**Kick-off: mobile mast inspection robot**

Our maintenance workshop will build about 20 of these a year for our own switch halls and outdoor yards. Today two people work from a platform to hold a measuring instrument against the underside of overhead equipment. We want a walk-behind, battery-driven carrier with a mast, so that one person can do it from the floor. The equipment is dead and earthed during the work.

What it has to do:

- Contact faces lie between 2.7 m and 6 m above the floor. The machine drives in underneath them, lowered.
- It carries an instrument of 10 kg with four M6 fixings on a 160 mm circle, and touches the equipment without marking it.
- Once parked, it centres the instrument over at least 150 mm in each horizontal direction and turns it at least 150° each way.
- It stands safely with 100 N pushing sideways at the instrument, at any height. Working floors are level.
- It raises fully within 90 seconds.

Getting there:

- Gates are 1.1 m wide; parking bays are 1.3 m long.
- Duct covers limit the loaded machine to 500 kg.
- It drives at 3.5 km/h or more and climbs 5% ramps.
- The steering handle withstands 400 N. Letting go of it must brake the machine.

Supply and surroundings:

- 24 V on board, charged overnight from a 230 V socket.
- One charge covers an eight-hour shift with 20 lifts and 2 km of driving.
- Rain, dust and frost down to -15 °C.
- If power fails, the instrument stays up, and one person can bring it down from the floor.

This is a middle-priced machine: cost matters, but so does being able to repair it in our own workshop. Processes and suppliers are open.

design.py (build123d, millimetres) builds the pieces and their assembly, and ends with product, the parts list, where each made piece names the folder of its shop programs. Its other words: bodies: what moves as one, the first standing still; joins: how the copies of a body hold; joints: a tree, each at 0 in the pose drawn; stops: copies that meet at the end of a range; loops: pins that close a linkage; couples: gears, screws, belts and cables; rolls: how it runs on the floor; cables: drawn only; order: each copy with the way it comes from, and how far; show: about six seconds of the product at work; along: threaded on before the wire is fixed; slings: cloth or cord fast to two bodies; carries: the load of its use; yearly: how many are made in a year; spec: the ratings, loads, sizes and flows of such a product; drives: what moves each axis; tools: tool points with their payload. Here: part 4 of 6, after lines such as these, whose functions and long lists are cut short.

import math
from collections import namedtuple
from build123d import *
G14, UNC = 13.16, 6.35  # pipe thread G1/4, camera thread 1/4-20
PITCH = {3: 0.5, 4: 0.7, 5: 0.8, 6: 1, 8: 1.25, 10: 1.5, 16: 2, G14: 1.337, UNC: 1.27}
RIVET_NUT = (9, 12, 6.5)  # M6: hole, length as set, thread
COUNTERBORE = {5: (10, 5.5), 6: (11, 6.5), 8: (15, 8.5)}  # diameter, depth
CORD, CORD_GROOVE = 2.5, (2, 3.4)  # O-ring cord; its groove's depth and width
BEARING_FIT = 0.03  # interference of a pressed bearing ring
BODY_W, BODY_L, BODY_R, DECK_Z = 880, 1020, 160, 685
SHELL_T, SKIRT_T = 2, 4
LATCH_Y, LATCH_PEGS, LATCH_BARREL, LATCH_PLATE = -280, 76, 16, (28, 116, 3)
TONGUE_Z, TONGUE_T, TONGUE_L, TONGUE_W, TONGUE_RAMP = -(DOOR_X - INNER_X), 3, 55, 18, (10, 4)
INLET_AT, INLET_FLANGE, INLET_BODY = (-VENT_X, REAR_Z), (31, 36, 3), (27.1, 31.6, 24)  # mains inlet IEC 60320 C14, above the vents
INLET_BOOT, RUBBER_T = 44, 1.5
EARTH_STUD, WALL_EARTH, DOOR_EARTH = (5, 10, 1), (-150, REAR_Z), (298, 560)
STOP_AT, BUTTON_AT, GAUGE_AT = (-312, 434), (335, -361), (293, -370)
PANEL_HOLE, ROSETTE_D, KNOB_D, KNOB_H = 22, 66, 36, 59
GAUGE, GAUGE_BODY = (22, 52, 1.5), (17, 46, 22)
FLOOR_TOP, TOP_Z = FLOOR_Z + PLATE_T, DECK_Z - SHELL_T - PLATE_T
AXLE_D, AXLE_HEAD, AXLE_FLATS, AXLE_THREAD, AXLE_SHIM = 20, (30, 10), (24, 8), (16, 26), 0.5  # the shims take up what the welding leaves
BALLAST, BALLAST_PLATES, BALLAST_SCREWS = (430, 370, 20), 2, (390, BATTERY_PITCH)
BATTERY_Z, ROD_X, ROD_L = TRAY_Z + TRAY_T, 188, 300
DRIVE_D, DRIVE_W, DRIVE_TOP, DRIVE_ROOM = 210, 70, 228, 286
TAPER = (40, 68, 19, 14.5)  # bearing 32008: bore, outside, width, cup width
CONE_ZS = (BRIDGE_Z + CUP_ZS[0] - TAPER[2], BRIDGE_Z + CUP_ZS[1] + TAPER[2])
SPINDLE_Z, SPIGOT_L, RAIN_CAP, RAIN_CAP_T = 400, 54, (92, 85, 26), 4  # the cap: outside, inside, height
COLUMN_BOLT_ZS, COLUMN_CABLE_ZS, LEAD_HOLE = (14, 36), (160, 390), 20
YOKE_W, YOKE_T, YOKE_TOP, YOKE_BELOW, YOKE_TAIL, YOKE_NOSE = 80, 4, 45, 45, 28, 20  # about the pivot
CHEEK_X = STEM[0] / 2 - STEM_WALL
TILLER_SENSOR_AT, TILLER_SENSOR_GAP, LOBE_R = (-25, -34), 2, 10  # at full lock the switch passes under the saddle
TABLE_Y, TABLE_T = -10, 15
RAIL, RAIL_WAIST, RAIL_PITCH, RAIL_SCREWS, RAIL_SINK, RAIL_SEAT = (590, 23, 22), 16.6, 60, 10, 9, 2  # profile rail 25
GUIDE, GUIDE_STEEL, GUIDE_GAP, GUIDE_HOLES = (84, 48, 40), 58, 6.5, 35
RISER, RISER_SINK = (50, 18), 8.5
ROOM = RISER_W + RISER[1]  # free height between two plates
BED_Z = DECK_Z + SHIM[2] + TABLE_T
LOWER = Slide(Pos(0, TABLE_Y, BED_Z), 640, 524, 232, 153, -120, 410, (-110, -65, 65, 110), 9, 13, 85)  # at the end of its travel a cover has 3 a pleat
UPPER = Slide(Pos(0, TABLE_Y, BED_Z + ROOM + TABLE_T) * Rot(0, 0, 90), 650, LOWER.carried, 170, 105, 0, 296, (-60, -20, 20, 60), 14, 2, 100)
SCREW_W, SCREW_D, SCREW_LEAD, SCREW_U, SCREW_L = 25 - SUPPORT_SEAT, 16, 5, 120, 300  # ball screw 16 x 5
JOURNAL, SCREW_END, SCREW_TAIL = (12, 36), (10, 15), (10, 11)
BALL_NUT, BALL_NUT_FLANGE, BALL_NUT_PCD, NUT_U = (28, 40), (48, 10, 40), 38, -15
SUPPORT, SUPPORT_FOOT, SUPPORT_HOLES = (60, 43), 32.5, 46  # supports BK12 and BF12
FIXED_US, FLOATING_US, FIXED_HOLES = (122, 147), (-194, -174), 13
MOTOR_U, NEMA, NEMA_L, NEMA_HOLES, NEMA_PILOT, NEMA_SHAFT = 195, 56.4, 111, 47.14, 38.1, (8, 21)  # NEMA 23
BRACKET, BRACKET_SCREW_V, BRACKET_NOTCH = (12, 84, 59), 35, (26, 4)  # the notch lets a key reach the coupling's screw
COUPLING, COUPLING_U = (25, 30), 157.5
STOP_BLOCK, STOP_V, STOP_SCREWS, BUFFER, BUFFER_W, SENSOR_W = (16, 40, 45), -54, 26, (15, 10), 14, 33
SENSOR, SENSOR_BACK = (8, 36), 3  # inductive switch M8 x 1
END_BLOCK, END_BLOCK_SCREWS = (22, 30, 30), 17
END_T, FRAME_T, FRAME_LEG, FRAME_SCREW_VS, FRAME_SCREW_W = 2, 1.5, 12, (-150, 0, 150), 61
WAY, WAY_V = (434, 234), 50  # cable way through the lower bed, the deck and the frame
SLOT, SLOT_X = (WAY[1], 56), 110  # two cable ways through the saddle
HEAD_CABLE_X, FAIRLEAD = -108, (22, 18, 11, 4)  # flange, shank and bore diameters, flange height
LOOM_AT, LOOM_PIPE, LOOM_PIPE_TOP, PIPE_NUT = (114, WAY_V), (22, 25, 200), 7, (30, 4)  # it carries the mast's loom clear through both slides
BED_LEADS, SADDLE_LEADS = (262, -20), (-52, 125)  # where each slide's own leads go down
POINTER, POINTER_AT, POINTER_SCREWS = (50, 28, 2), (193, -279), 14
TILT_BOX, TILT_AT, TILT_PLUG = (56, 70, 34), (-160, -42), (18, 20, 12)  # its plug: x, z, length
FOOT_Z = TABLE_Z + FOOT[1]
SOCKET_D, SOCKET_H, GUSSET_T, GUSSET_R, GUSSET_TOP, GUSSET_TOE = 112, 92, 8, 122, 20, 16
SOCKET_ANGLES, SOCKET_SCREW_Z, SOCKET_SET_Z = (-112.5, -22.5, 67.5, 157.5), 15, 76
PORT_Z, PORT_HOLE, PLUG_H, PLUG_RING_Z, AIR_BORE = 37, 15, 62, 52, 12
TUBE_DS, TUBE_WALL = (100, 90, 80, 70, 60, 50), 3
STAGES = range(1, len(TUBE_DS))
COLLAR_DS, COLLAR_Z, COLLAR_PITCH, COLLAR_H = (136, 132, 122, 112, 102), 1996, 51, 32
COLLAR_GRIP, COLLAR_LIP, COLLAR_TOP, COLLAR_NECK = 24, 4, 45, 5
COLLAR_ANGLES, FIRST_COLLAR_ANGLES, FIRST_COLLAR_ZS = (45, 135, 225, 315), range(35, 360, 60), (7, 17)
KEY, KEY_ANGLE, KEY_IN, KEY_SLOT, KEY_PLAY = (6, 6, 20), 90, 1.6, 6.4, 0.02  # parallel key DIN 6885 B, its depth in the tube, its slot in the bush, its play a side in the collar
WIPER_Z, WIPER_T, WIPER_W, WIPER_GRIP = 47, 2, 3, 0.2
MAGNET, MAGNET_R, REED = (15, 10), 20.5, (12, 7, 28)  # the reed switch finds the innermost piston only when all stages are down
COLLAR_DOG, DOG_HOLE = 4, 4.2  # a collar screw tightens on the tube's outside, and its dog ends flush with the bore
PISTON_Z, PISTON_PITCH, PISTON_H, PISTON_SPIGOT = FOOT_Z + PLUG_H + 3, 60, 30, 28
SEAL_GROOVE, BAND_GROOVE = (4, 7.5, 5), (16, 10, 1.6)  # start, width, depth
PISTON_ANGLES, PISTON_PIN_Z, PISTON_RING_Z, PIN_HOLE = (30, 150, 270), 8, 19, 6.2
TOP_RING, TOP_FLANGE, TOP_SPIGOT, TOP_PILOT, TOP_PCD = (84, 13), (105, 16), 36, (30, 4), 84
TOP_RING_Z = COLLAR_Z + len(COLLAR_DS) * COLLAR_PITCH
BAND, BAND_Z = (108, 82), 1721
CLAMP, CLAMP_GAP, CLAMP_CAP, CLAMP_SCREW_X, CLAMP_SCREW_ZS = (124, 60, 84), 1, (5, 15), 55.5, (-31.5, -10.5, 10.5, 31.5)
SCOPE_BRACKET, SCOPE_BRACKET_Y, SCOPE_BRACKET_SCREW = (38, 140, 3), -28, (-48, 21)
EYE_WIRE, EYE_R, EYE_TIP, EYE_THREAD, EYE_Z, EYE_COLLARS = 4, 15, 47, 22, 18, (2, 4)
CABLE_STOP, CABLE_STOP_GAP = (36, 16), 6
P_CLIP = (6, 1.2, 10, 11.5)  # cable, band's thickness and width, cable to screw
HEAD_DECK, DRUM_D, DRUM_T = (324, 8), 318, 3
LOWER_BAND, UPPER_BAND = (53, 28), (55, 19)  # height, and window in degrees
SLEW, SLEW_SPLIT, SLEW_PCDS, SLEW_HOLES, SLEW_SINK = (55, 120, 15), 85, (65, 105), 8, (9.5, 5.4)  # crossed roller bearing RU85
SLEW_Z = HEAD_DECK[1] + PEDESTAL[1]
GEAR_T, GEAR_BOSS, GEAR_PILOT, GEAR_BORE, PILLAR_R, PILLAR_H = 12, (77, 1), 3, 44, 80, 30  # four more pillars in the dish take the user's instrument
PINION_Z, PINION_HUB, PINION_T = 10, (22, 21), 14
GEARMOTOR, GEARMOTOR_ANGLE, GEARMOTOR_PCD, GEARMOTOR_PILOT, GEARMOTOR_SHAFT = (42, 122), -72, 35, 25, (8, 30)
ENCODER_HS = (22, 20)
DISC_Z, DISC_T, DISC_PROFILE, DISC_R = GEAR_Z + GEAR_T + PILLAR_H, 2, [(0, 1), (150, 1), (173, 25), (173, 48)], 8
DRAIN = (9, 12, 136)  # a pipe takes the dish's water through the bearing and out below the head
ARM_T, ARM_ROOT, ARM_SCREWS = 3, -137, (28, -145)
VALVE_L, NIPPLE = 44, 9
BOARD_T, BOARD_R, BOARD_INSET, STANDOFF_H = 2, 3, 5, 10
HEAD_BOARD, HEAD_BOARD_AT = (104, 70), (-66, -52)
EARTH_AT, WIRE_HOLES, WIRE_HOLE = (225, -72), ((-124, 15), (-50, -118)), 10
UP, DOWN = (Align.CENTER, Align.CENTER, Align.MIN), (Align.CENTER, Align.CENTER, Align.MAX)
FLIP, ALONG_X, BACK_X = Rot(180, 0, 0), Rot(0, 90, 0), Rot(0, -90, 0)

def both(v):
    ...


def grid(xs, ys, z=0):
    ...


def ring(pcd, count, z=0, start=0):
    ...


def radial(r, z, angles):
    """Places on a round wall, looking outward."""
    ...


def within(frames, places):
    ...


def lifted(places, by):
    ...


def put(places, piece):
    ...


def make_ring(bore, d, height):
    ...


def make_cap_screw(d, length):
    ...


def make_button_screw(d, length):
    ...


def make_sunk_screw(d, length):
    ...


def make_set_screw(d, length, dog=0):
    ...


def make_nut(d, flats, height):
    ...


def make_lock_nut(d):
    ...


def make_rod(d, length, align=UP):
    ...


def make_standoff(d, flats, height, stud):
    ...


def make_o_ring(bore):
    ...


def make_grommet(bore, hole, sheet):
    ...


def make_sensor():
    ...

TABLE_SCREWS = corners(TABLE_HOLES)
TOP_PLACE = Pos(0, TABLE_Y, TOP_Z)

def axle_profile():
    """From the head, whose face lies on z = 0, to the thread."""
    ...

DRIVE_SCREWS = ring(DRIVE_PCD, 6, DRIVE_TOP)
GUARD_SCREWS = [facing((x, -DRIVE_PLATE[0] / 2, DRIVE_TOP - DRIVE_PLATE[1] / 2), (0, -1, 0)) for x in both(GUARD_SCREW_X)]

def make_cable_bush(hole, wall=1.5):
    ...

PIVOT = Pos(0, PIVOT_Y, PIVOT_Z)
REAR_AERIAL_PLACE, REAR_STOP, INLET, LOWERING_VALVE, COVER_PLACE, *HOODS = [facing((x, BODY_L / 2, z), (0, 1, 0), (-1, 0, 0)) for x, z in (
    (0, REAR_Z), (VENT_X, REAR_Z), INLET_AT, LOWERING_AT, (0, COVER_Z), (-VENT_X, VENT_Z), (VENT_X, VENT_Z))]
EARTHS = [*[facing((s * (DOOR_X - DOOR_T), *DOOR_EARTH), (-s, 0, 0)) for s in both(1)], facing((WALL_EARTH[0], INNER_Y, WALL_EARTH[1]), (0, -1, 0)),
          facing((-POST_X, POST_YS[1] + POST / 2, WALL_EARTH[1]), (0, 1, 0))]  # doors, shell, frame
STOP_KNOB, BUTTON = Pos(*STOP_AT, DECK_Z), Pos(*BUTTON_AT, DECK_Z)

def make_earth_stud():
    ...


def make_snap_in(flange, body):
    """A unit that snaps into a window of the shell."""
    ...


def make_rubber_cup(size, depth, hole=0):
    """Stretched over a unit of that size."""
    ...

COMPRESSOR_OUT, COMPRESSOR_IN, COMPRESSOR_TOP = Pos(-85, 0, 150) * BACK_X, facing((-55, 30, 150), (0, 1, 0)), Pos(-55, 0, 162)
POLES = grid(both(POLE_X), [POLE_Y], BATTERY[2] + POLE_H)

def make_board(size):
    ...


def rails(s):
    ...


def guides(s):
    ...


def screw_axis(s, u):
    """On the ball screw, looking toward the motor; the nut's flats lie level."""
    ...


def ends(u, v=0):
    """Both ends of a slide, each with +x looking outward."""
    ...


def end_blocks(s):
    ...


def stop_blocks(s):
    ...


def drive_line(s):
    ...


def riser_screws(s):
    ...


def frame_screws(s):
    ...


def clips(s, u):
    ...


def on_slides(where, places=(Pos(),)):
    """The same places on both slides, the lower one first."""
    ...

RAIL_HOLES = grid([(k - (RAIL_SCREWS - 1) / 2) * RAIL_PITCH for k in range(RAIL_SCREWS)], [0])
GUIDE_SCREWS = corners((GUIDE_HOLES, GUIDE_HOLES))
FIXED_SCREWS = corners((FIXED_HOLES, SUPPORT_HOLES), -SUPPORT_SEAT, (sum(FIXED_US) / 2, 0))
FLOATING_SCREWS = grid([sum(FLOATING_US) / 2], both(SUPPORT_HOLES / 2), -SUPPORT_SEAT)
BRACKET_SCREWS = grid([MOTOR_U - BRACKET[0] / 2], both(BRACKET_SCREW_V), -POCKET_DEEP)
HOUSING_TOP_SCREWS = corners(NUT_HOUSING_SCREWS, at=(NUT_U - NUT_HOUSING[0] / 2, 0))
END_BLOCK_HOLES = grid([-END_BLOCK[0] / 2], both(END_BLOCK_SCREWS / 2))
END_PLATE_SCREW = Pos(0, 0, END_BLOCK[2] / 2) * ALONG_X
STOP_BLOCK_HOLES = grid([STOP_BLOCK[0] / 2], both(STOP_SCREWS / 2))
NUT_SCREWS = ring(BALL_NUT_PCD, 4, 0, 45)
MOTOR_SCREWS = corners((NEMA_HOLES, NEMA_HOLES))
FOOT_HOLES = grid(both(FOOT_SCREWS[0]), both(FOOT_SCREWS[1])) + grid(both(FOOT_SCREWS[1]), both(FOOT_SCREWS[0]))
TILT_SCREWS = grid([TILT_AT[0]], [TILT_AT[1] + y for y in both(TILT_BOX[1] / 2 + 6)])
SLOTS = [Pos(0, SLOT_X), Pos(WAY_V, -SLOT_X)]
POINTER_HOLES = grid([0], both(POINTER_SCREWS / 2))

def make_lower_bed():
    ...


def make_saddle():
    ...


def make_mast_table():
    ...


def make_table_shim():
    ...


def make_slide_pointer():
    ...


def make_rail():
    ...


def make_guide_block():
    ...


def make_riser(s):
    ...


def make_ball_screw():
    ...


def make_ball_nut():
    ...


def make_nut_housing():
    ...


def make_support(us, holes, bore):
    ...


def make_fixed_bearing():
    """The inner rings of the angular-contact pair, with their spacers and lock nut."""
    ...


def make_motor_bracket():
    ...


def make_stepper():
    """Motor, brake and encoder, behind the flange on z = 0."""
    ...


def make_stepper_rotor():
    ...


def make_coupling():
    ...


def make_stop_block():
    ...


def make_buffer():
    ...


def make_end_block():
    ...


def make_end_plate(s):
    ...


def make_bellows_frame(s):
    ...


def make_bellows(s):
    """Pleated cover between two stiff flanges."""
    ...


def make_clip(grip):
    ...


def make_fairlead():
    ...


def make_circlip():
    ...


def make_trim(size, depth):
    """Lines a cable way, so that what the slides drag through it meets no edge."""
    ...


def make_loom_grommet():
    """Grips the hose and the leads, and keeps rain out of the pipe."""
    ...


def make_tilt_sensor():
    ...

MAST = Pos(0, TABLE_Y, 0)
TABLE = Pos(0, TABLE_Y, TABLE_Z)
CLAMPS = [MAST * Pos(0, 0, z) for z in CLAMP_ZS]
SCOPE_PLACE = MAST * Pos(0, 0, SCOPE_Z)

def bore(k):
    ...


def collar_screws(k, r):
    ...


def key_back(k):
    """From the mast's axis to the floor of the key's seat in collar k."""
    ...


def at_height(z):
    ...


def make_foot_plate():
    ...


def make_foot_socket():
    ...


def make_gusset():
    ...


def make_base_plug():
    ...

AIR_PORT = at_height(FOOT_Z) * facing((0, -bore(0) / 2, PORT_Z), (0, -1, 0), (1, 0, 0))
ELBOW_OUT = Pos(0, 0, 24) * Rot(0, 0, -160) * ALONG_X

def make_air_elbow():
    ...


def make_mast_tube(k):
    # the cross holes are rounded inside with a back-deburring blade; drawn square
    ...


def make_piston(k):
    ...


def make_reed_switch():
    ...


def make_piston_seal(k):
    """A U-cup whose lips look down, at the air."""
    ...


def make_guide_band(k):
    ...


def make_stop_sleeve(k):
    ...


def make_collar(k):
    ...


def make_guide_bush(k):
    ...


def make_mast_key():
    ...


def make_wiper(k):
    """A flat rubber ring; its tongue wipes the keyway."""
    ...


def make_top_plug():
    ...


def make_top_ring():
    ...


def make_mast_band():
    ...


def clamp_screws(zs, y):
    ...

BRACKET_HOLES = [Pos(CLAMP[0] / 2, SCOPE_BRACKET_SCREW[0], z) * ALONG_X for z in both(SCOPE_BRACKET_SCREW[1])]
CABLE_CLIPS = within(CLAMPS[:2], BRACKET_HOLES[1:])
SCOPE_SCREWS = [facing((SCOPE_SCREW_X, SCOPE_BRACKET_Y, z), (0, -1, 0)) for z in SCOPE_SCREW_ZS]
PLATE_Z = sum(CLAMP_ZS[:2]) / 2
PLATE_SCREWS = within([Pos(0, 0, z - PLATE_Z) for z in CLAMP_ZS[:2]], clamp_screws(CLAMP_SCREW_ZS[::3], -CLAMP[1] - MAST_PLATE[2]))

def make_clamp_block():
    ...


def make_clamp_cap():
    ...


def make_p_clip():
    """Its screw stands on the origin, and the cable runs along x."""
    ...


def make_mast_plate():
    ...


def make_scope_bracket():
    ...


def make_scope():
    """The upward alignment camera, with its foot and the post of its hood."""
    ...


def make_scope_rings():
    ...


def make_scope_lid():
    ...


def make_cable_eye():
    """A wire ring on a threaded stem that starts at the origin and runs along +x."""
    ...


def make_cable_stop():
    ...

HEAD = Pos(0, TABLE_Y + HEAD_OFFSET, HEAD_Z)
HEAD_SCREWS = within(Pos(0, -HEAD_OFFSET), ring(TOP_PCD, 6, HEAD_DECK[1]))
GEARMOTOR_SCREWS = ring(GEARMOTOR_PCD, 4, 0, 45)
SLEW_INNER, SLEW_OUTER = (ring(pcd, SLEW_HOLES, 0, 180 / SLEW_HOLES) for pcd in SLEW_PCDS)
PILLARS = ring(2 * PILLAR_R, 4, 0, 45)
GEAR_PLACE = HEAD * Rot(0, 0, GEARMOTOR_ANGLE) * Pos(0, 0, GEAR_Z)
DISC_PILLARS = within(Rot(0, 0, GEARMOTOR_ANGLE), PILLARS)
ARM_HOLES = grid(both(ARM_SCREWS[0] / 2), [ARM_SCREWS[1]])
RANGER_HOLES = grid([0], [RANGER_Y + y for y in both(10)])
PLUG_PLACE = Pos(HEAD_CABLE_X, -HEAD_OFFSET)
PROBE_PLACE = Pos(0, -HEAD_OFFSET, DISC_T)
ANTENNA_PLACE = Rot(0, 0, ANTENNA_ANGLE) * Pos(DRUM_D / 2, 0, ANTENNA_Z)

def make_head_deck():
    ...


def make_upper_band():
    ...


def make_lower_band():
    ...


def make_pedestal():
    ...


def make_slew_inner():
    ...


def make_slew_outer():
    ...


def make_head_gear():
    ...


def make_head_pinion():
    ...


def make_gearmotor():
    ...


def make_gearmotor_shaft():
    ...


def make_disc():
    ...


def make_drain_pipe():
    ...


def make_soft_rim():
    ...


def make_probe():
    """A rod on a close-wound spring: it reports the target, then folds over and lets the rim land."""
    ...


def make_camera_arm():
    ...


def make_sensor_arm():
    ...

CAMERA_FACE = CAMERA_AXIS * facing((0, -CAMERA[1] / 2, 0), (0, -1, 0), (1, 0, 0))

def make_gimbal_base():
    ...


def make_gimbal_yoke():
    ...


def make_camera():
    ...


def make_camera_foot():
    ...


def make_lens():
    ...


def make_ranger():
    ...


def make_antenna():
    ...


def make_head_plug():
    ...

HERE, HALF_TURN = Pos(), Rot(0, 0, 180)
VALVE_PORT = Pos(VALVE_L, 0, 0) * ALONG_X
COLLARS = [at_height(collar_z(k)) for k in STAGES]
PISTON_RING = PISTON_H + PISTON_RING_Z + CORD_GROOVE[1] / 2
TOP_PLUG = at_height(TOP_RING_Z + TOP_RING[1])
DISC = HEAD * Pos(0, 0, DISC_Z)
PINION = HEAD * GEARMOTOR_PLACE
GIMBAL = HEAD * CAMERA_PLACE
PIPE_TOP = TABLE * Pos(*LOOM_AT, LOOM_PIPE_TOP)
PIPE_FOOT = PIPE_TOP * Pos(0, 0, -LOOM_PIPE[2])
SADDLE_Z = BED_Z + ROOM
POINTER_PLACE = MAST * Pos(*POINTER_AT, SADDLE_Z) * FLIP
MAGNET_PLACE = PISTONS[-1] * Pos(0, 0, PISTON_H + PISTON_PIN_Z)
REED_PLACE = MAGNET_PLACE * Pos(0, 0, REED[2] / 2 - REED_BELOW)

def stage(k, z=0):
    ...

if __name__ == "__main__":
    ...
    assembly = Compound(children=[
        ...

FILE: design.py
        INLET * make_rubber_cup(INLET_FLANGE[:2], INLET_FLANGE[2]),  # Inlet cap-1
        INLET * Pos(0, 0, -INLET_BODY[2] / 2) * FLIP * make_rubber_cup(INLET_BODY[:2], INLET_BOOT, 11),  # Inlet boot-1
        *put(EARTHS, make_earth_stud()),  # Earth stud
        *put(lifted(EARTHS, EARTH_STUD[2]), make_lock_nut(EARTH_STUD[0])),  # Earth nut
        *put(within([STOP_KNOB, BUTTON, REAR_STOP, REAR_AERIAL_PLACE, LOWERING_VALVE], [Pos(0, 0, -SHELL_T) * FLIP]), make_nut(PANEL_HOLE, 26, 2.5)),  # Panel nut
        Pos(*GAUGE_AT, DECK_Z) * make_snap_in(GAUGE, GAUGE_BODY),  # Battery gauge-1
        # slides
        *put([Pos(0, TABLE_Y, DECK_Z) * p * (HERE if p.position.Y > 0 else HALF_TURN) for p in TABLE_SCREWS], make_table_shim()),  # Table shim
        LOWER.frame * make_lower_bed(),  # Lower bed-1
        *put(within(LOWER.frame, TABLE_SCREWS), make_cap_screw(10, 30)),  # Table screw
        UPPER.frame * make_saddle(),  # Saddle-1
        TABLE * make_mast_table(),  # Mast table-1
        *put(on_slides(rails), make_rail()),  # Rail
        *put(on_slides(rails, lifted(RAIL_HOLES, RAIL[2] - RAIL_SINK)), make_cap_screw(6, 25)),  # Rail screw
        *put(on_slides(guides), make_guide_block()),  # Guide block
        *put(within(LOWER.frame, lifted(rails(LOWER), GUIDE[2])), make_riser(LOWER)),  # Lower riser
        *put(within(UPPER.frame, lifted(rails(UPPER), GUIDE[2])), make_riser(UPPER)),  # Upper riser
        *put(on_slides(guides, lifted(GUIDE_SCREWS, GUIDE[2] + RISER[1] - RISER_SINK)), make_cap_screw(6, 16)),  # Guide screw
        *put(on_slides(riser_screws, [Pos(0, 0, ROOM + TABLE_T - COUNTERBORE[8][1])]), make_cap_screw(8, 20)),  # Riser screw
        *put(on_slides(lambda s: [screw_axis(s, SCREW_U)]), make_ball_screw()),  # Ball screw
        *put(on_slides(lambda s: [screw_axis(s, NUT_U)]), make_ball_nut()),  # Ball nut
        *put(on_slides(lambda s: [screw_axis(s, NUT_U + BALL_NUT_FLANGE[1])], NUT_SCREWS), make_cap_screw(5, 20)),  # Ball nut screw
        *put(on_slides(drive_line), make_nut_housing()),  # Nut housing
        *put(on_slides(drive_line, lifted(HOUSING_TOP_SCREWS, ROOM + TABLE_T - COUNTERBORE[6][1])), make_cap_screw(6, 20)),  # Nut housing screw
        *put(on_slides(drive_line), make_support(FIXED_US, FIXED_SCREWS, 20)),  # Fixed support
        *put(on_slides(lambda s: [screw_axis(s, SCREW_U)]), make_fixed_bearing()),  # Fixed bearing
        *put(on_slides(drive_line), make_support(FLOATING_US, FLOATING_SCREWS, 20)),  # Floating support
        *put(on_slides(lambda s: [screw_axis(s, SCREW_U - SCREW_L - 8)]), make_ring(SCREW_TAIL[0] - BEARING_FIT, 19.9, 8)),  # Floating bearing
        *put(on_slides(drive_line, lifted(FIXED_SCREWS + FLOATING_SCREWS, SUPPORT_FOOT)), make_cap_screw(5, 45)),  # Support screw
        *put(on_slides(lambda s: [screw_axis(s, COUPLING_U)]), make_coupling()),  # Coupling
        *put(on_slides(drive_line), make_motor_bracket()),  # Motor bracket
        *put(on_slides(drive_line, lifted(BRACKET_SCREWS, BRACKET[2] - 8)), make_cap_screw(6, 60)),  # Motor bracket screw
        *put(on_slides(lambda s: [screw_axis(s, MOTOR_U)]), make_stepper()),  # Slide motor
        *put(on_slides(lambda s: [screw_axis(s, MOTOR_U)]), make_stepper_rotor()),  # Slide rotor
        *put(on_slides(lambda s: [screw_axis(s, MOTOR_U + 5)], MOTOR_SCREWS), make_cap_screw(5, 16)),  # Motor screw
        *put(on_slides(stop_blocks), make_stop_block()),  # Stop block
        *put(on_slides(stop_blocks, lifted(STOP_BLOCK_HOLES, STOP_BLOCK[2])), make_cap_screw(5, 55)),  # Stop block screw
        *put(on_slides(stop_blocks, [Pos(0, 0, BUFFER_W) * BACK_X]), make_buffer()),  # Buffer
        *put(on_slides(stop_blocks, [Pos(SENSOR_BACK - BUFFER[1], 0, SENSOR_W) * ALONG_X]), make_sensor()),  # Limit switch
        *put(on_slides(stop_blocks, [Pos(STOP_BLOCK[0], 0, SENSOR_W) * ALONG_X]) + [PIVOT * Pos(YOKE_W / 2, *TILLER_SENSOR_AT) * ALONG_X], make_nut(SENSOR[0], 13, 4)),  # Switch nut
        *put(on_slides(end_blocks), make_end_block()),  # End block
        *put(on_slides(end_blocks, lifted(END_BLOCK_HOLES, END_BLOCK[2])), make_cap_screw(5, 45)),  # End block screw
        *put(within(LOWER.frame, ends(LOWER.length / 2)), make_end_plate(LOWER)),  # Lower end plate
        *put(within(UPPER.frame, ends(UPPER.length / 2)), make_end_plate(UPPER)),  # Upper end plate
        *put(on_slides(end_blocks, lifted([END_PLATE_SCREW], END_T)), make_button_screw(6, 12)),  # End plate screw
        *put(within(LOWER.frame, ends(LOWER.carried / 2)), make_bellows_frame(LOWER)),  # Lower bellows frame
        *put(within(UPPER.frame, ends(UPPER.carried / 2)), make_bellows_frame(UPPER)),  # Upper bellows frame
        *put(lifted(on_slides(frame_screws), FRAME_T), make_button_screw(4, 10)),  # Bellows frame screw
        *put(within(LOWER.frame, ends(LOWER.carried / 2 + FRAME_T)), make_bellows(LOWER)),  # Lower bellows
        *put(within(UPPER.frame, ends(UPPER.carried / 2 + FRAME_T)), make_bellows(UPPER)),  # Upper bellows
        *put(on_slides(lambda s: clips(s, s.length / 2 + (END_T - 1) / 2)), make_clip(END_T + 1)),  # Outer clip
        *put(on_slides(lambda s: clips(s, s.carried / 2 + (FRAME_T + 1) / 2)), make_clip(FRAME_T + 1)),  # Inner clip
        TABLE * Pos(HEAD_CABLE_X, 0) * make_fairlead(),  # Fairlead-1
        TABLE * Pos(HEAD_CABLE_X, 0, -TABLE_T - 0.15) * FLIP * make_circlip(),  # Fairlead ring-1
        LOWER.frame * Pos(0, WAY_V) * make_trim(WAY, BED_Z - TOP_Z),  # Bed trim-1
        *put(within(UPPER.frame, SLOTS), make_trim(SLOT, TABLE_T)),  # Saddle trim
        TOP_PLACE * Pos(*BED_LEADS) * make_grommet(LEAD_HOLE - 3, LEAD_HOLE, BED_Z - TOP_Z),  # Bed grommet-1
        MAST * Pos(*SADDLE_LEADS, SADDLE_Z) * make_grommet(LEAD_HOLE - 3, LEAD_HOLE, TABLE_T),  # Saddle grommet-1
        POINTER_PLACE * make_slide_pointer(),  # Slide pointer-1
        *put(within(POINTER_PLACE, lifted(POINTER_HOLES, POINTER[2])), make_button_screw(4, 10)),  # Pointer screw
        PIPE_FOOT * make_ring(*LOOM_PIPE),  # Loom pipe-1
        *put(within(TABLE * Pos(*LOOM_AT), [HERE, Pos(0, 0, -TABLE_T) * FLIP]), make_nut(LOOM_PIPE[1], *PIPE_NUT)),  # Pipe nut
        PIPE_TOP * make_loom_grommet(),  # Loom grommet-1
        PIPE_FOOT * FLIP * make_cable_bush(LOOM_PIPE[0]),  # Pipe bush-1
        TABLE * Pos(*TILT_AT) * make_tilt_sensor(),  # Tilt sensor-1
        *put(within(TABLE, lifted(TILT_SCREWS, 3)), make_cap_screw(4, 12)),  # Tilt sensor screw
        # mast
        TABLE * make_foot_plate(),  # Foot plate-1
        at_height(FOOT_Z) * make_foot_socket(),  # Foot socket-1
        *put(within(at_height(FOOT_Z), ring(0, 4, 0, 45)), make_gusset()),  # Gusset
        *put(within(at_height(FOOT_Z), FOOT_HOLES), make_cap_screw(8, 25)),  # Foot screw
        at_height(FOOT_Z) * make_base_plug(),  # Base plug-1
        at_height(FOOT_Z + PLUG_RING_Z + CORD_GROOVE[1] / 2) * make_o_ring(bore(0) - 4),  # Base O-ring-1
        *put(within(at_height(FOOT_Z), radial(SOCKET_D / 2, SOCKET_SCREW_Z, SOCKET_ANGLES)), make_button_screw(6, 20)),  # Socket screw
        *put(within(at_height(FOOT_Z), radial(TUBE_DS[0] / 2 + 8, SOCKET_SET_Z, SOCKET_ANGLES)), make_set_screw(6, 8)),  # Plumbing screw
        AIR_PORT * make_air_elbow(),  # Air elbow-1
        AIR_PORT * ELBOW_OUT * Pos(0, 0, 18) * make_ring(8.1, 15, 4),  # Elbow collet-1
        at_height(FOOT_Z) * make_mast_tube(0),  # Outer tube-1
        stage(1, PISTON_H) * make_mast_tube(1),  # Tube 1-1
        stage(2, PISTON_H) * make_mast_tube(2),  # Tube 2-1
        stage(3, PISTON_H) * make_mast_tube(3),  # Tube 3-1
        stage(4, PISTON_H) * make_mast_tube(4),  # Tube 4-1
        stage(5, PISTON_H) * make_mast_tube(5),  # Tube 5-1
        stage(1) * make_piston(1),  # Piston 1-1
        stage(2) * make_piston(2),  # Piston 2-1
        stage(3) * make_piston(3),  # Piston 3-1
        stage(4) * make_piston(4),  # Piston 4-1
        stage(5) * make_piston(5),  # Piston 5-1
        stage(1, SEAL_GROOVE[0]) * make_piston_seal(1),  # Piston seal 1-1
        stage(2, SEAL_GROOVE[0]) * make_piston_seal(2),  # Piston seal 2-1
        stage(3, SEAL_GROOVE[0]) * make_piston_seal(3),  # Piston seal 3-1
        stage(4, SEAL_GROOVE[0]) * make_piston_seal(4),  # Piston seal 4-1
        stage(5, SEAL_GROOVE[0]) * make_piston_seal(5),  # Piston seal 5-1
        stage(1, BAND_GROOVE[0] + 0.1) * make_guide_band(1),  # Guide band 1-1
        stage(2, BAND_GROOVE[0] + 0.1) * make_guide_band(2),  # Guide band 2-1
        stage(3, BAND_GROOVE[0] + 0.1) * make_guide_band(3),  # Guide band 3-1
        stage(4, BAND_GROOVE[0] + 0.1) * make_guide_band(4),  # Guide band 4-1
        stage(5, BAND_GROOVE[0] + 0.1) * make_guide_band(5),  # Guide band 5-1
        stage(1, PISTON_RING) * make_o_ring(bore(1) - 4),  # Piston O-ring 1-1
        stage(2, PISTON_RING) * make_o_ring(bore(2) - 4),  # Piston O-ring 2-1
        stage(3, PISTON_RING) * make_o_ring(bore(3) - 4),  # Piston O-ring 3-1
        stage(4, PISTON_RING) * make_o_ring(bore(4) - 4),  # Piston O-ring 4-1
        stage(5, PISTON_RING) * make_o_ring(bore(5) - 4),  # Piston O-ring 5-1
        stage(1, PISTON_H) * make_stop_sleeve(1),  # Stop sleeve 1-1
        stage(2, PISTON_H) * make_stop_sleeve(2),  # Stop sleeve 2-1
        stage(3, PISTON_H) * make_stop_sleeve(3),  # Stop sleeve 3-1
        stage(4, PISTON_H) * make_stop_sleeve(4),  # Stop sleeve 4-1
        stage(5, PISTON_H) * make_stop_sleeve(5),  # Stop sleeve 5-1
        COLLARS[0] * make_collar(1),  # Collar 1-1
        COLLARS[1] * make_collar(2),  # Collar 2-1
        COLLARS[2] * make_collar(3),  # Collar 3-1
        COLLARS[3] * make_collar(4),  # Collar 4-1
        COLLARS[4] * make_collar(5),  # Collar 5-1
        COLLARS[0] * make_guide_bush(1),  # Guide bush 1-1
        COLLARS[1] * make_guide_bush(2),  # Guide bush 2-1
        COLLARS[2] * make_guide_bush(3),  # Guide bush 3-1
        COLLARS[3] * make_guide_bush(4),  # Guide bush 4-1
        COLLARS[4] * make_guide_bush(5),  # Guide bush 5-1
        COLLARS[0] * Pos(0, 0, WIPER_Z) * make_wiper(1),  # Wiper 1-1
        COLLARS[1] * Pos(0, 0, WIPER_Z) * make_wiper(2),  # Wiper 2-1
        COLLARS[2] * Pos(0, 0, WIPER_Z) * make_wiper(3),  # Wiper 3-1
        COLLARS[3] * Pos(0, 0, WIPER_Z) * make_wiper(4),  # Wiper 4-1
        COLLARS[4] * Pos(0, 0, WIPER_Z) * make_wiper(5),  # Wiper 5-1
        MAGNET_PLACE * radial(MAGNET_R, 0, [KEY_ANGLE])[0] * make_rod(*MAGNET, DOWN),  # Stow magnet-1
        REED_PLACE * make_reed_switch(),  # Stow switch-1
        *put([p for k in STAGES for p in within(stage(k, PISTON_H), radial(TUBE_DS[k] / 2 - 0.3, PISTON_PIN_Z, PISTON_ANGLES))], make_set_screw(6, 10)),  # Piston screw
        *put([p for k in STAGES for p in within(COLLARS[k - 1], collar_screws(k, bore(k - 1) / 2 + 20))], make_set_screw(6, 20, COLLAR_DOG)),  # Collar screw
        *[COLLARS[k - 1] * Pos(0, key_back(k), COLLAR_GRIP) * make_mast_key() for k in STAGES],  # Mast key
        at_height(TOP_RING_Z) * make_top_ring(),  # Top ring-1
        TOP_PLUG * make_top_plug(),  # Top plug-1
        TOP_PLUG * Pos(0, 0, 6 - TOP_SPIGOT + CORD_GROOVE[1] / 2) * make_o_ring(bore(STAGES[-1]) - 4),  # Top O-ring-1
        *put(within(at_height(TOP_RING_Z), radial(TOP_RING[0] / 2, TOP_RING[1] / 2, COLLAR_ANGLES)), make_set_screw(6, 25)),  # Top ring screw
        at_height(BAND_Z) * make_mast_band(),  # Mast band-1
        *put(CLAMPS, make_clamp_block()),  # Clamp block
        *put(CLAMPS, make_clamp_cap()),  # Clamp cap
        at_height(PLATE_Z) * make_mast_plate(),  # Mast plate-1
        *put(within(at_height(PLATE_Z), PLATE_SCREWS), make_cap_screw(5, 75)),  # Mast plate screw
        *put(within(CLAMPS[2], clamp_screws(CLAMP_SCREW_ZS, COUNTERBORE[5][1] - CLAMP[1])), make_cap_screw(5, 65)),  # Clamp screw
        SCOPE_PLACE * make_scope_bracket(),  # Scope bracket-1
        *put(within(CLAMPS[2], lifted(BRACKET_HOLES, SCOPE_BRACKET[2])), make_button_screw(5, 10)),  # Scope bracket screw
        SCOPE_PLACE * make_scope(),  # Scope-1
        SCOPE_PLACE * make_scope_rings(),  # Scope rings-1
        SCOPE_PLACE * make_scope_lid(),  # Scope lid-1
        *put(within(SCOPE_PLACE, lifted(SCOPE_SCREWS, 5)), make_button_screw(4, 14)),  # Scope screw
        *put([SCOPE_PLACE * p * FLIP for p in lifted(SCOPE_SCREWS, -SCOPE_BRACKET[2])], make_lock_nut(4)),  # Scope nut
        *put([COLLARS[k - 1] * HALF_TURN * Pos(EYE_TIP, 0, EYE_Z) for k in EYE_COLLARS], make_cable_eye()),  # Cable eye
        *put([p for k in EYE_COLLARS for p in within(COLLARS[k - 1], radial(COLLAR_DS[k - 1] / 2, EYE_Z, [180]))], make_nut(EYE_WIRE, 7, 2)),  # Eye nut
        COLLARS[EYE_COLLARS[-1] - 1] * Pos(HEAD_CABLE_X, 0, EYE_Z + CABLE_STOP_GAP) * make_cable_stop(),  # Cable stop-1
        *put(CABLE_CLIPS, make_p_clip()),  # Cable clip
        *put(lifted(CABLE_CLIPS, 2 * P_CLIP[1]), make_button_screw(5, 10)),  # Cable clip screw
        # head
        HEAD * make_head_deck(),  # Head deck-1
        HEAD * Pos(0, 0, -LOWER_BAND[0]) * make_lower_band(),  # Lower band-1
        HEAD * Pos(0, 0, HEAD_DECK[1]) * make_upper_band(),  # Upper band-1
        *put(within(HEAD, HEAD_SCREWS), make_sunk_screw(6, 20)),  # Head screw
        HEAD * Pos(0, 0, HEAD_DECK[1]) * make_pedestal(),  # Pedestal-1
        HEAD * Pos(0, 0, SLEW_Z) * Rot(0, 0, GEARMOTOR_ANGLE) * make_slew_inner(),  # Slewing ring inner-1
        HEAD * Pos(0, 0, SLEW_Z) * make_slew_outer(),  # Slewing ring outer-1
        *put(within(HEAD, lifted(SLEW_OUTER, SLEW_Z + SLEW[2] - SLEW_SINK[1])), make_cap_screw(5, 25)),  # Slewing ring screw
        GEAR_PLACE * make_head_gear(),  # Head gear-1
        *put(within(GEAR_PLACE, lifted(SLEW_INNER, GEAR_T)), make_cap_screw(5, 25)),  # Gear screw
        PINION * make_gearmotor(),  # Head motor-1
        PINION * Pos(0, 0, -GEARMOTOR[1] - ENCODER_HS[0]) * make_rod(GEARMOTOR[0] + 1, ENCODER_HS[0]),  # Head motor brake-1
        PINION * Pos(0, 0, -GEARMOTOR[1] - sum(ENCODER_HS)) * make_rod(GEARMOTOR[0] - 1, ENCODER_HS[1]),  # Head encoder-1
        PINION * make_gearmotor_shaft(),  # Head motor shaft-1
        *put(within(PINION, lifted(GEARMOTOR_SCREWS, HEAD_DECK[1])), make_button_screw(4, 14)),  # Head motor screw
        PINION * Pos(0, 0, PINION_Z) * make_head_pinion(),  # Head pinion-1
        *put(within(PINION, radial(GEARMOTOR_SHAFT[0] / 2 + 7, PINION_Z + PINION_HUB[1] / 2, [0])), make_set_screw(5, 8)),  # Pinion screw
        *put(within(GEAR_PLACE, lifted(PILLARS, GEAR_T)) + within(DISC, lifted(DISC_PILLARS, DISC_T)), make_standoff(6, 13, PILLAR_H, 10)),  # Disc pillar
        DISC * make_disc(),  # Disc-1
        DISC * Pos(0, 0, DISC_T - DRAIN[2]) * make_drain_pipe(),  # Drain pipe-1
        *put(within(DISC, lifted(DISC_PILLARS, DISC_T + PILLAR_H)), make_button_screw(6, 12)),  # Disc screw
        DISC * make_soft_rim(),  # Soft rim-1
        DISC * PROBE_PLACE * make_probe(),  # Probe-1
        *put([DISC * PROBE_PLACE * Pos(0, 0, -DISC_T) * FLIP, HEAD * PLUG_PLACE * Pos(0, 0, HEAD_DECK[1])], make_nut(12, 15, 2.5)),  # Sensor nut
        HEAD * make_camera_arm(),  # Camera arm-1
        HEAD * Pos(0, 0, HEAD_DECK[1]) * make_sensor_arm(),  # Sensor arm-1
        *put(within(HEAD, lifted(ARM_HOLES, HEAD_DECK[1] + ARM_T)), make_cap_screw(5, 25)),  # Arm screw
        *put([HEAD * p * FLIP for p in lifted(ARM_HOLES, -ARM_T)], make_lock_nut(5)),  # Arm nut
        GIMBAL * make_gimbal_base(),  # Gimbal base-1
        GIMBAL * make_gimbal_yoke(),  # Gimbal yoke-1
        GIMBAL * make_camera(),  # Camera-1
        GIMBAL * make_camera_foot(),  # Camera foot-1
        GIMBAL * CAMERA_FACE * make_lens(),  # Camera lens-1
        GIMBAL * Pos(0, 0, ARM_T) * make_button_screw(UNC, 12.7),  # Camera screw-1
        HEAD * Pos(0, 0, HEAD_DECK[1] + ARM_T) * make_ranger(),  # Range sensor-1
        *put([HEAD * p * FLIP for p in lifted(RANGER_HOLES, HEAD_DECK[1])], make_button_screw(3, 8)),  # Range sensor screw
        HEAD * ANTENNA_PLACE * make_antenna(),  # Antenna-1
        HEAD * ANTENNA_PLACE * Pos(-DRUM_T - 0.1, 0, 0) * BACK_X * make_nut(6, 10, 3),  # Antenna nut-1
        *put([HEAD * Pos(*at, HEAD_DECK[1]) for at in WIRE_HOLES], make_cable_bush(WIRE_HOLE, 2.5)),  # Head grommet
        HEAD * PLUG_PLACE * make_head_plug(),  # Head plug-1
        HEAD * Pos(*HEAD_BOARD_AT, -STANDOFF_H) * FLIP * make_board(HEAD_BOARD),  # Head board-1
    ])


# ================================================================ product
S235, DC01, AL, AL_SHEET, POM = "mild steel S235", "steel DC01", "aluminium 6061-T6", "aluminium 5052-H32", "acetal (POM)"
WHITE, BLACK, SILVER, ANODISED, ZINC = "#f2f2f2 paint", "#141414 paint", "aluminium", "#1c1c1e anodised", "zinc steel"

X, Y, Z = (1, 0, 0), (0, 1, 0), (0, 0, 1)
LEFT, FRONT, BELOW = (-1, 0, 0), (0, -1, 0), (0, 0, -1)


def made(material, finish, *names, **more):
    return {n: {"folder": n.lower().replace(" ", "_"), "material": material, "finish": finish, **more} for n in names}


def standard(size, *names, **more):
    return {n: {"bought": size, **more} for n in names}


def unit(title, *parts):
    """The parts of one bought unit: name, material, finish, grams, and its threads if it has any."""
    return {n: {"bought": title, "material": m, "finish": f, "grams": g, **({"threads": t} if t else {})} for n, m, f, g, *t in parts}


def thread(place, d, length, male=False, pitch=None):
    return {"male": male, "d": d, "pitch": pitch or PITCH[d], "from": xyz(place), "to": xyz(place * Pos(0, 0, -length))}


def xyz(place):
    return [round(v, 3) for v in place.position]


def axis_of(place):
    return [round(v, 6) + 0 for v in Plane(place).z_dir]


def c(name, *numbers):
    return [f"{name}-{n}" for n in numbers or (1,)]


def one(*names):
    return [f"{n}-1" for n in names]


def lot(name, count, k=0):
    """The k-th lot of count copies."""
    return c(name, *range(k * count + 1, (k + 1) * count + 1))


def staged(name):
    return [f"{name} {k}" for k in STAGES]


def tube(k):
    return f"Tube {k}-1" if k else "Outer tube-1"


STUD = thread(HERE, G14, NIPPLE, True)
TILLER_HEAD = "pallet truck tiller head 24 V with throttle, direction switches, belly switch, horn key and lock"
SWITCH_THREAD = thread(Pos(0, 0, SENSOR[1] - 6), SENSOR[0], SENSOR[1] - 6, True, 1)
pieces = {
    **made(S235, BLACK, "Floor plate", "Skirt", "Sill tab", "Post", "Top plate", "Wheel cheek", "Castor arch", "Bridge cheek", "Steering bridge", "Steering stop",
           "Steering column", "Tiller yoke", "Yoke web", "Steering housing", "Mudguard", "Loom tab", "Tray runner"),
    **made(S235, BLACK, "Ballast plate", threads=[thread(p, 8, BALLAST[2]) for p in grid(both(ROD_X), [0], BALLAST[2])]),
    **made(S235, "#2b2b2e paint", "Tiller cheek", "Tiller stem"),
    **made("steel C45", ZINC, "Wheel axle", threads=[thread(Pos(0, 0, axle_profile()[-1][1]), *AXLE_THREAD, True)]),
    **made("steel C45", "steel", "Steering spindle", threads=[thread(Pos(0, 0, SPINDLE_Z - DRIVE_TOP), TAPER[0], SPINDLE_Z - CONE_ZS[1], True, 1.5)]),
    **made("steel C45", ZINC, "Tiller pin"), **made("steel C45", "blackened steel", "Head pinion"),
    **made("phosphor bronze", "bronze", "Tiller bush"),
    **made("galvanised steel DX51D", ZINC, "Battery tray", "Battery stop"), **made(AL_SHEET, SILVER, "Panel", "Slide pointer"),
    **made(DC01, WHITE, "Front wall", "Rear wall", "Deck", "Hatch frame", "Hatch", "Door", "Service cover", "Vent hood"), **made(S235, WHITE, "Door peg"),
    **made(AL, SILVER, "Battery bar", "Manifold", "Table shim", "Lower bed", "Saddle", "Lower riser", "Upper riser", "Nut housing", "Motor bracket", "Stop block",
           "End block", "Base plug", *staged("Piston"), "Pedestal", "Head gear"),
    **made(AL, "#8f9094 anodised", "Mast table"),
    **made(AL_SHEET, "#b9bebb paint", "Lower end plate"),
    **made(AL_SHEET, BLACK, "Upper end plate", "Lower bellows frame", "Upper bellows frame", "Scope bracket", "Sensor arm"),
    **made(AL, BLACK, "Foot plate", "Foot socket", "Gusset"),
    **made("aluminium 6063-T6", ANODISED, "Outer tube", *staged("Tube")),
    **made(AL, "#38383a anodised", *staged("Collar"), "Top ring", "Top plug", "Mast band", "Clamp block", "Clamp cap"),
    **{name: piece for k in EYE_COLLARS for name, piece in made(AL, "#38383a anodised", f"Collar {k}", threads=[
        thread(p, d, (COLLAR_DS[k - 1] - TUBE_DS[k - 1]) / 2) for d, z, angles in ((EYE_WIRE, EYE_Z, [180]), (6, COLLAR_GRIP / 2, COLLAR_ANGLES)) for p in radial(COLLAR_DS[k - 1] / 2, z, angles)]).items()},
    **made(POM, "#d9d9d6 plastic", *staged("Guide bush")), **made(POM, "black plastic", "Fairlead", "Rain cap"),
    **made(POM, "white plastic", *staged("Stop sleeve"), flexible=True), **made("rubber NBR", "black rubber", *staged("Wiper")),
    **made(AL_SHEET, "#e4e4e6 paint", "Mast plate", "Head deck", "Lower band", "Upper band"),
    **made(AL_SHEET, "#b4b0b0 anodised", "Disc"), **made("aluminium 6063-T6", "#b4b0b0 anodised", "Drain pipe"),
    **made("stainless steel 304", "#77777a paint", "Camera arm"), **made("stainless steel 304", BLACK, "Cable eye", threads=[thread(BACK_X, EYE_WIRE, EYE_THREAD, True)]),
    **made("FR4", "green", "Control board", "Head board"), **made(DC01, BLACK, "Tyre guard"),
    **standard("ISO4762 M3x6", "Board screw"), **standard("ISO4762 M4x8", "Unit screw", "Earth screw"), **standard("ISO4762 M4x12", "Tilt sensor screw"),
    **standard("ISO4762 M5x16", "Motor screw"), **standard("ISO4762 M5x20", "Ball nut screw"), **standard("ISO4762 M5x25", "Gear screw", "Slewing ring screw", "Arm screw"),
    **standard("ISO4762 M5x45", "End block screw", "Support screw"), **standard("ISO4762 M5x55", "Stop block screw"),
    **standard("ISO4762 M5x65", "Clamp screw", finish="blackened steel"), **standard("ISO4762 M5x75", "Mast plate screw"),
    **standard("ISO4762 M6x16", "Guide screw"), **standard("ISO4762 M6x20", "Nut housing screw", "Panel screw", "Tiller head screw"),
    **standard("ISO4762 M6x25", "Rail screw"), **standard("ISO4762 M6x30", "Compressor screw"), **standard("ISO4762 M6x60", "Manifold screw", "Motor bracket screw"),
    **standard("ISO4762 M8x12", "Castor screw"), **standard("ISO4762 M8x16", "Reel screw"), **standard("ISO4762 M8x20", "Riser screw", "Jack screw"), **standard("ISO4762 M8x25", "Drive screw", "Housing screw", "Foot screw"),
    **standard("ISO4762 M8x55", "Column bolt"), **standard("ISO4762 M10x30", "Table screw"), **standard("ISO4762 M10x110", "Ballast screw"),
    **standard("ISO7380 M3x8", "Range sensor screw"), **standard("ISO7380 M4x6", "Hatch screw", finish="blackened steel"), **standard("ISO7380 M4x8", "Tongue screw"),
    **standard("ISO7380 M4x10", "Bellows frame screw", "Pointer screw"), **standard("ISO7380 M4x14", "Head motor screw", "Scope screw"), **standard("ISO7380 M5x8", "Sill screw"),
    **standard("ISO7380 M5x10", "Scope bracket screw", "Cable clip screw", "Guard screw with thread lock"), **standard("ISO7380 M6x12", "End plate screw", "Disc screw"), **standard("ISO7380 M6x16", "Cover screw"),
    **unit("button head screw 1/4-20 x 1/2", ("Camera screw", "stainless steel", "steel", 4, thread(HERE, UNC, 12.7, True))), **unit("nylon P-clip 6 mm, M5", ("Cable clip", "PA6", "black plastic", 1)),
    **standard("ISO10511 M4", "Scope nut"), **standard("ISO7040 M5", "Arm nut", "Earth nut"), **standard("ISO4035 M4", "Eye nut", finish="blackened steel"), **standard("ISO4035 M6", "Antenna nut"),
    **standard("ISO7380 M6x20", "Socket screw", finish="blackened steel"), **standard("ISO10642 M6x20", "Head screw"),
    **standard("ISO4026 M5x8", "Pinion screw"), **standard("ISO4026 M6x8", "Plumbing screw"), **standard("ISO4026 M6x10", "Piston screw"),
    **unit("dog point set screw ISO 4028 M6 x 20", ("Collar screw", "steel", "blackened steel", 3, thread(HERE, 6, 17, True))), **standard("ISO4026 M6x25", "Top ring screw", finish="blackened steel"),
    **standard("ISO4035 M8x1", "Switch nut"), **standard("ISO7040 M16", "Axle nut"), **standard("ISO7089 M16", "Axle washer"), **standard("ISO7040 M8", "Column nut", "Battery nut"),
    **standard(f"ROD M8x{ROD_L}", "Battery rod"), **standard("DIN6799 9", "Tiller clip"),
    **standard(f"ISO2338 8x{YOKE_W}", "Yoke dowel"), **standard(f"ISO2338 8x{2 * CHEEK_X:g}", "Lever dowel"),
    **standard(f"ORING {bore(0) - 4}x{CORD}", "Base O-ring"), **standard(f"ORING {bore(5) - 4}x{CORD}", "Top O-ring"),
    **{f"Piston O-ring {k}": {"bought": f"ORING {bore(k) - 4}x{CORD}"} for k in STAGES},
    **{f"Piston seal {k}": {"bought": f"machined U-cup piston seal {bore(k - 1)} x {bore(k - 1) - 10} x 7", "material": "rubber NBR", "finish": "black rubber", "grams": 8} for k in STAGES},
    **{f"Guide band {k}": {"bought": f"split piston guide band {bore(k - 1)} x 9.8 x 1.5", "material": "PTFE", "finish": "#8a6a3a plastic", "grams": 10, "flexible": True} for k in STAGES},
    **unit("parallel key DIN 6885 B 6 x 6 x 20, brass", ("Mast key", "brass", "brass", 6)), **unit("disc magnet 15 x 10, NdFeB N45", ("Stow magnet", "steel", "nickel", 13)),
    **unit("self-adhesive reed switch for round cylinders, 2 mT, 24 V 0.5 A, normally open", ("Stow switch", "ABS", "black plastic", 4)),
    **unit("clamp-on stop for a reel's cable of 7 mm", ("Cable stop", "rubber EPDM", "#d0d0d0 plastic", 15)),
    **unit("electric linear actuator with a jack foot, motor 24 V 3 A, 2.5 kN, stroke 40, 6 mm/s, self-locking, with force cut-off, RS-485, a contact that closes when it is in, and an input that must be live for it to retract",
           ("Jack case", "aluminium", "#30343a paint", 1500), ("Jack ram", "steel", ZINC, 650)),
    **unit("load wheel 160 x 50, polyurethane on cast iron, ball bearings on a 20 mm sleeve, 650 kg", ("Wheel bearing", "bearing steel", "steel", 145),
           ("Wheel centre", "cast iron", "grey paint", 2000), ("Wheel tyre", "polyurethane", "#8c2a1c plastic", 283)),
    **unit("shim ring 20 x 28 x 0.5, steel, DIN 988", ("Axle shim", "steel", "steel", 1)),
    # the springs carry 400 N each as drawn and leave 1,400 N on the drive wheel
    **unit("spring-loaded swivel castor 100 x 32 polyurethane, plate 100 x 85, spring 400 N, 150 kg", ("Castor plate", "steel", ZINC, 350), ("Castor fork", "steel", ZINC, 750),
           ("Castor wheel", "polyurethane", "#8c2a1c plastic", 300)),
    **unit("brushless wheel gear motor 24 V 750 W, 28:1, with spring brake, Hall sensors and wheel 210 x 70",
           ("Drive case", "cast iron", "#30343a paint", 14500, *[thread(p, 8, 13) for p in DRIVE_SCREWS], *[thread(p, 5, 10) for p in GUARD_SCREWS]),
           ("Drive hub", "cast iron", "grey paint", 5200), ("Drive tyre", "polyurethane", "#8c2a1c plastic", 800)),
    **unit("taper roller bearing 32008, 40 x 68 x 19", ("Steering bearing cup", "bearing steel 100Cr6", "ground steel", 89), ("Steering bearing cone", "bearing steel 100Cr6", "ground steel", 181)),
    **unit("shaft seal 50 x 68 x 7", ("Steering seal", "rubber NBR", "black rubber", 20)),
    **unit("self-locking shaft nut M40 x 1.5", ("Spindle nut", "steel", "steel", 85, thread(Pos(0, 0, 9), TAPER[0], 9, pitch=1.5))),
    **unit("round tube plug 42 x 4", ("Column plug", "rubber EPDM", "black rubber", 8)),
    **unit("push-in cable bush 17 x 20", ("Cable bush", "rubber EPDM", "black rubber", 1)),
    **unit("rubber grommet with a wiping lip, 42 x 52 x 2", ("Column grommet", "rubber EPDM", "black rubber", 8)),
    **unit("rubber grommet 32 x 36 x 6", ("Panel grommet", "rubber EPDM", "black rubber", 4)),
    **unit("rubber grommet 17 x 20 x 32", ("Bed grommet", "rubber EPDM", "black rubber", 5)), **unit("rubber grommet 17 x 20 x 15", ("Saddle grommet", "rubber EPDM", "black rubber", 3)),
    **unit("threaded steel conduit M25 x 1.5, 200 long", ("Loom pipe", "steel", ZINC, 170, thread(Pos(0, 0, LOOM_PIPE[2]), LOOM_PIPE[1], 32, True, 1.5))),
    **unit("hex lock nut M25x1.5", ("Pipe nut", "steel", ZINC, 9, thread(Pos(0, 0, PIPE_NUT[1]), LOOM_PIPE[1], PIPE_NUT[1], pitch=1.5))),
    **unit("push-in cable bush 19 x 22", ("Pipe bush", "rubber EPDM", "black rubber", 1)),
    **unit("split sealing insert 22 for four cables", ("Loom grommet", "rubber EPDM", "black rubber", 4)), **unit("sealing grommet for a 5 mm cable, hole 10", ("Head grommet", "rubber EPDM", "black rubber", 1)),
    # stronger than a balance, so that the tiller comes up by itself and brakes: 12.9 N m against its 8.6 when right down
    **unit("gas spring with eyes 8/18, stroke 80, length 245, 400 N", ("Gas spring tube", "steel", BLACK, 130), ("Gas spring rod", "steel", "chrome", 70)),
    **unit("spacer sleeve 8.2 x 13 x 30.6", ("Yoke spacer", "PA6", "black plastic", 3)), **unit("spacer sleeve 8.2 x 13 x 20.6", ("Lever spacer", "PA6", "black plastic", 2)),
    **unit("inductive switch M8 x 1, 4 mm, PNP normally closed", ("Tiller switch", "stainless steel", "steel", 12, SWITCH_THREAD)),
    **unit("inductive switch M8 x 1, 6 mm on steel and aluminium alike, PNP normally closed", ("Limit switch", "stainless steel", "steel", 12, SWITCH_THREAD)),
    **unit(TILLER_HEAD, ("Tiller head", "PA6-GF30", "#222326 plastic", 1900), ("Belly pad", "PA6", "#e0404c plastic", 60), ("Horn key", "PA6", "#e0b838 plastic", 10), ("Throttle wing", "PA6", "#e0b838 plastic", 30),
           ("Tiller keys", "brass", "nickel", 25)),
    **unit("AGM traction battery 12 V 100 Ah", ("Battery", "ABS", "#2a2c30 plastic", 30000, *[thread(p, 8, 12) for p in POLES])),
    **unit("battery terminal M8 with insulating cap", ("Pole terminal", "copper", "black rubber", 35, thread(HERE, 8, 10, True))),
    **unit("battery terminal fuse 100 A, breaks 5 kA, M8, with insulating cap", ("Pole fuse", "copper", "red rubber", 70, thread(HERE, 8, 10, True))),
    **unit("battery isolator switch 24 V 200 A", ("Isolator", "PBT", "#b02020 plastic", 200)),
    **unit("oil-free piston air compressor 24 V 200 W, 40 l/min of free air, two outlets, on rubber feet with steel sleeves", ("Compressor", "aluminium", "#70747a paint", 3600, *[thread(p, G14, NIPPLE + 3) for p in (COMPRESSOR_OUT, COMPRESSOR_IN, COMPRESSOR_TOP)]),
           ("Compressor foot", "rubber NR", "black rubber", 10)),
    **unit("intake filter G1/4", ("Intake filter", "PA6", "black plastic", 25, STUD)), **unit("push-in check valve G1/4, hose 8", ("Check valve", "brass", "nickel", 35, STUD)),
    **unit("push-in fitting G1/4, hose 8", ("Hose fitting", "brass", "nickel", 18, STUD)), **unit("exhaust throttle with silencer G1/4", ("Exhaust throttle", "brass", "brass", 25, STUD)),
    **unit("relief valve G1/4, 0.2 MPa", ("Relief valve", "brass", "brass", 40, STUD)), **unit("pressure switch G1/4, 0.17 MPa, 24 V", ("Pressure switch", "steel", ZINC, 80, STUD)),
    **unit("solenoid valve 2/2 normally closed G1/4, direct acting, with manual override, 24 V 6 W", ("Solenoid valve", "brass", "#33363a plastic", 260, thread(BACK_X * Pos(0, 0, NIPPLE), G14, NIPPLE, True), thread(VALVE_PORT, G14, NIPPLE + 2))),
    **unit("push-button valve 2/2 normally closed, 22 mm, with guard, hose 8", ("Lowering valve", "brass", "nickel", 90, thread(HERE, PANEL_HOLE, 14, True, 1))),
    **unit("long push-in elbow R1/4, hose 8", ("Air elbow", "brass", "#9a9aa2 plastic", 30, STUD), ("Elbow collet", "acetal", "#3a56c8 plastic", 1)),
    # the raised mast draws 6.1 m
    **unit("spring cable reel 8 m, 12-way slip ring, length encoder", ("Cable reel", "steel", "#d8a020 paint", 5500)),
    **unit("brushless traction controller 24 V 90 A with brake output, and inputs for enable, direction and emergency reverse", ("Traction controller", "aluminium", "#30343a paint", 900)),
    **unit("battery charger 230 V to 24 V 15 A, with covered terminals and a drive inhibit contact", ("Charger", "aluminium", SILVER, 1600)),
    **unit("contactor 100 A, coil 24 V", ("Contactor", "PBT", "black plastic", 400)), **unit("fuse holder with strip fuse 80 A, blade fuses 5 to 20 A and a negative bar", ("Main fuse", "PBT", "#7a2020 plastic", 90)),
    **unit("fuse block with blade fuses 5, 5, 7.5, 7.5 and 20 A and a negative bar", ("Drive fuses", "PBT", "#7a2020 plastic", 70)), **unit("piezo horn 24 V 50 mA", ("Horn", "ABS", "black plastic", 50)),
    **unit("relay 30 A, coil 24 V", ("Compressor relay", "PBT", "black plastic", 40)), **unit("two-channel safety relay 24 V", ("Safety relay", "PC", "#e8c020 plastic", 220)),
    **unit("DC converter 24 V to 12 V 5 A", ("Converter", "aluminium", SILVER, 180)), **unit("closed-loop stepper driver 24 V 5 A with brake output", ("Slide driver", "aluminium", BLACK, 280)),
    **unit("network switch with wireless access point 5.8 GHz, antenna socket and RS-485 port, 12 V 6 W", ("Radio link", "aluminium", "#3a4a66 paint", 250)),
    **unit("puck antenna 5.8 GHz, IP67, stud M22 x 1", ("Link antenna", "ABS", "black plastic", 60, thread(HERE, PANEL_HOLE, 14, True, 1))),
    **unit("hexagon standoff M3 x 10, male and female", ("Board standoff", "brass", "brass", 2, thread(HERE, 3, 6, True), thread(Pos(0, 0, STANDOFF_H), 3, 7.5))),
    **unit("hexagon standoff M6 x 30, male and female", ("Disc pillar", "aluminium", "#7a2c2c anodised", 13, thread(HERE, 6, 10, True), thread(Pos(0, 0, PILLAR_H), 6, 15))),
    **unit("weld-on bullet hinge 9 x 60", ("Hinge pin half", S235, WHITE, 13), ("Hinge socket half", S235, WHITE, 10)),
    **unit("lockable quarter-turn cabinet latch with flat handle 28 x 116", ("Latch body", "zinc", "chrome", 70, thread(HERE, LATCH_BARREL, 12, True, 1.5)),
           ("Latch handle", "zinc", "#6c6e70 paint", 50, thread(Pos(0, 0, TONGUE_Z - TONGUE_T) * FLIP, 4, 10))),
    **unit("latch cam 55 with 4 mm ramps, square 7", ("Latch tongue", "steel", ZINC, 25)),
    **unit("hex lock nut M16x1.5", ("Latch nut", "steel", ZINC, 3, thread(Pos(0, 0, 2.8), 16, 2.8, pitch=1.5))),
    **unit("hex lock nut M22x1", ("Panel nut", "brass", "nickel", 5, thread(Pos(0, 0, 2.5), PANEL_HOLE, 2.5, pitch=1))),
    **unit("hex lock nut M12x1", ("Sensor nut", "brass", "nickel", 2, thread(Pos(0, 0, 2.5), 12, 2.5, pitch=1))),
    **unit("legend plate 66 for a 22 mm button", ("Stop rosette", "PC", "#e0485a plastic", 4)),
    **unit("emergency stop button 22 mm, push-pull, 2 NC", ("Stop knob", "PA6", "#241c1e plastic", 70, thread(HERE, PANEL_HOLE, 14, True, 1))),
    **unit("key switch 22 mm, 10 A: off, on, and reset with spring return", ("Key switch", "stainless steel", "steel", 35, thread(HERE, PANEL_HOLE, 12, True, 1))),
    **unit("IEC appliance inlet C14, 10 A, with fuse T 4 A, snap-in, 2 mm panel", ("Charging socket", "PA6", "black plastic", 15)),
    **unit("push-on weather cap for an inlet C14", ("Inlet cap", "rubber EPDM", "black rubber", 4)), **unit("insulating boot for an inlet C14", ("Inlet boot", "rubber EPDM", "black rubber", 12)),
    **unit("weld stud M5 x 10", ("Earth stud", S235, "copper", 2, thread(Pos(0, 0, EARTH_STUD[1]), EARTH_STUD[0], EARTH_STUD[1] - EARTH_STUD[2], True))),
    **unit("self-adhesive strip of soft open-cell EPDM 8 x 12, 2.3 m", ("Door seal", "foam", "black rubber", 25)),
    **unit("snap-in battery gauge 24 V", ("Battery gauge", "ABS", "#b4b4b8 plastic", 20)),
    **unit("profile rail 25, 590 long, with two carriages, 26.5 kN each", ("Rail", "bearing steel", "ground steel", 1890),
           ("Guide block", "bearing steel", "ground steel", 510, *[thread(p, 6, 8) for p in lifted(GUIDE_SCREWS, GUIDE[2])])),
    **unit("rolled ball screw 16 x 5 C7 with flange nut, ends machined for BK12 and BF12, 13.5 kN", ("Ball screw", "bearing steel", "bright steel", 481), ("Ball nut", "bearing steel", "grey steel", 220)),
    **unit("fixed screw support BK12 with paired angular-contact bearings 7001", ("Fixed support", "steel", "blackened steel", 340), ("Fixed bearing", "bearing steel", "ground steel", 70)),
    **unit("floating screw support BF12 with ball bearing 6000", ("Floating support", "steel", "blackened steel", 280), ("Floating bearing", "bearing steel", "ground steel", 20)),
    **unit("clamp coupling 25 x 30, bores 10 and 8", ("Coupling", "aluminium", SILVER, 32)),
    **unit("closed-loop stepper motor NEMA 23, 1.2 N m, 4 A, with brake and encoder", ("Slide motor", "steel", BLACK, 950), ("Slide rotor", "steel", "ground steel", 280)),
    # a limit switch trips 2 mm before its buffer, and a stalled screw squeezes the buffer by less than the 3 mm that guard the switch
    **unit("polyurethane buffer 15 x 10, 90 Shore A, stud M5", ("Buffer", "polyurethane", "black rubber", 5, thread(HERE, 5, 10, True))),
    **unit("pleated way cover 522 x 75, 9 folds, coated fabric", ("Lower bellows", "fabric", "#1e1c18 fabric", 130)),
    **unit("pleated way cover 408 x 75, 14 folds, coated fabric", ("Upper bellows", "fabric", "#26262a fabric", 160)),
    **unit("rubber angle strip 34 x 8 x 2, 1.3 m", ("Bed trim", "rubber EPDM", "black rubber", 125)), **unit("rubber angle strip 17 x 8 x 2, 0.55 m", ("Saddle trim", "rubber EPDM", "black rubber", 32)),
    **unit("shaft circlip DIN 471 18 x 1.2, groove 17 x 1.3", ("Fairlead ring", "spring steel", "blackened steel", 1)),
    **unit("steel rivet nut M6 with flush head, for a 9 mm hole", ("Rivet nut", "steel", ZINC, 3, thread(Pos(0, 0, RIVET_NUT[2] - RIVET_NUT[1]), 6, RIVET_NUT[2]))),
    **unit("edge clip for 3 mm", ("Outer clip", "spring steel", ZINC, 1)), **unit("edge clip for 2.5 mm", ("Inner clip", "spring steel", ZINC, 1)),
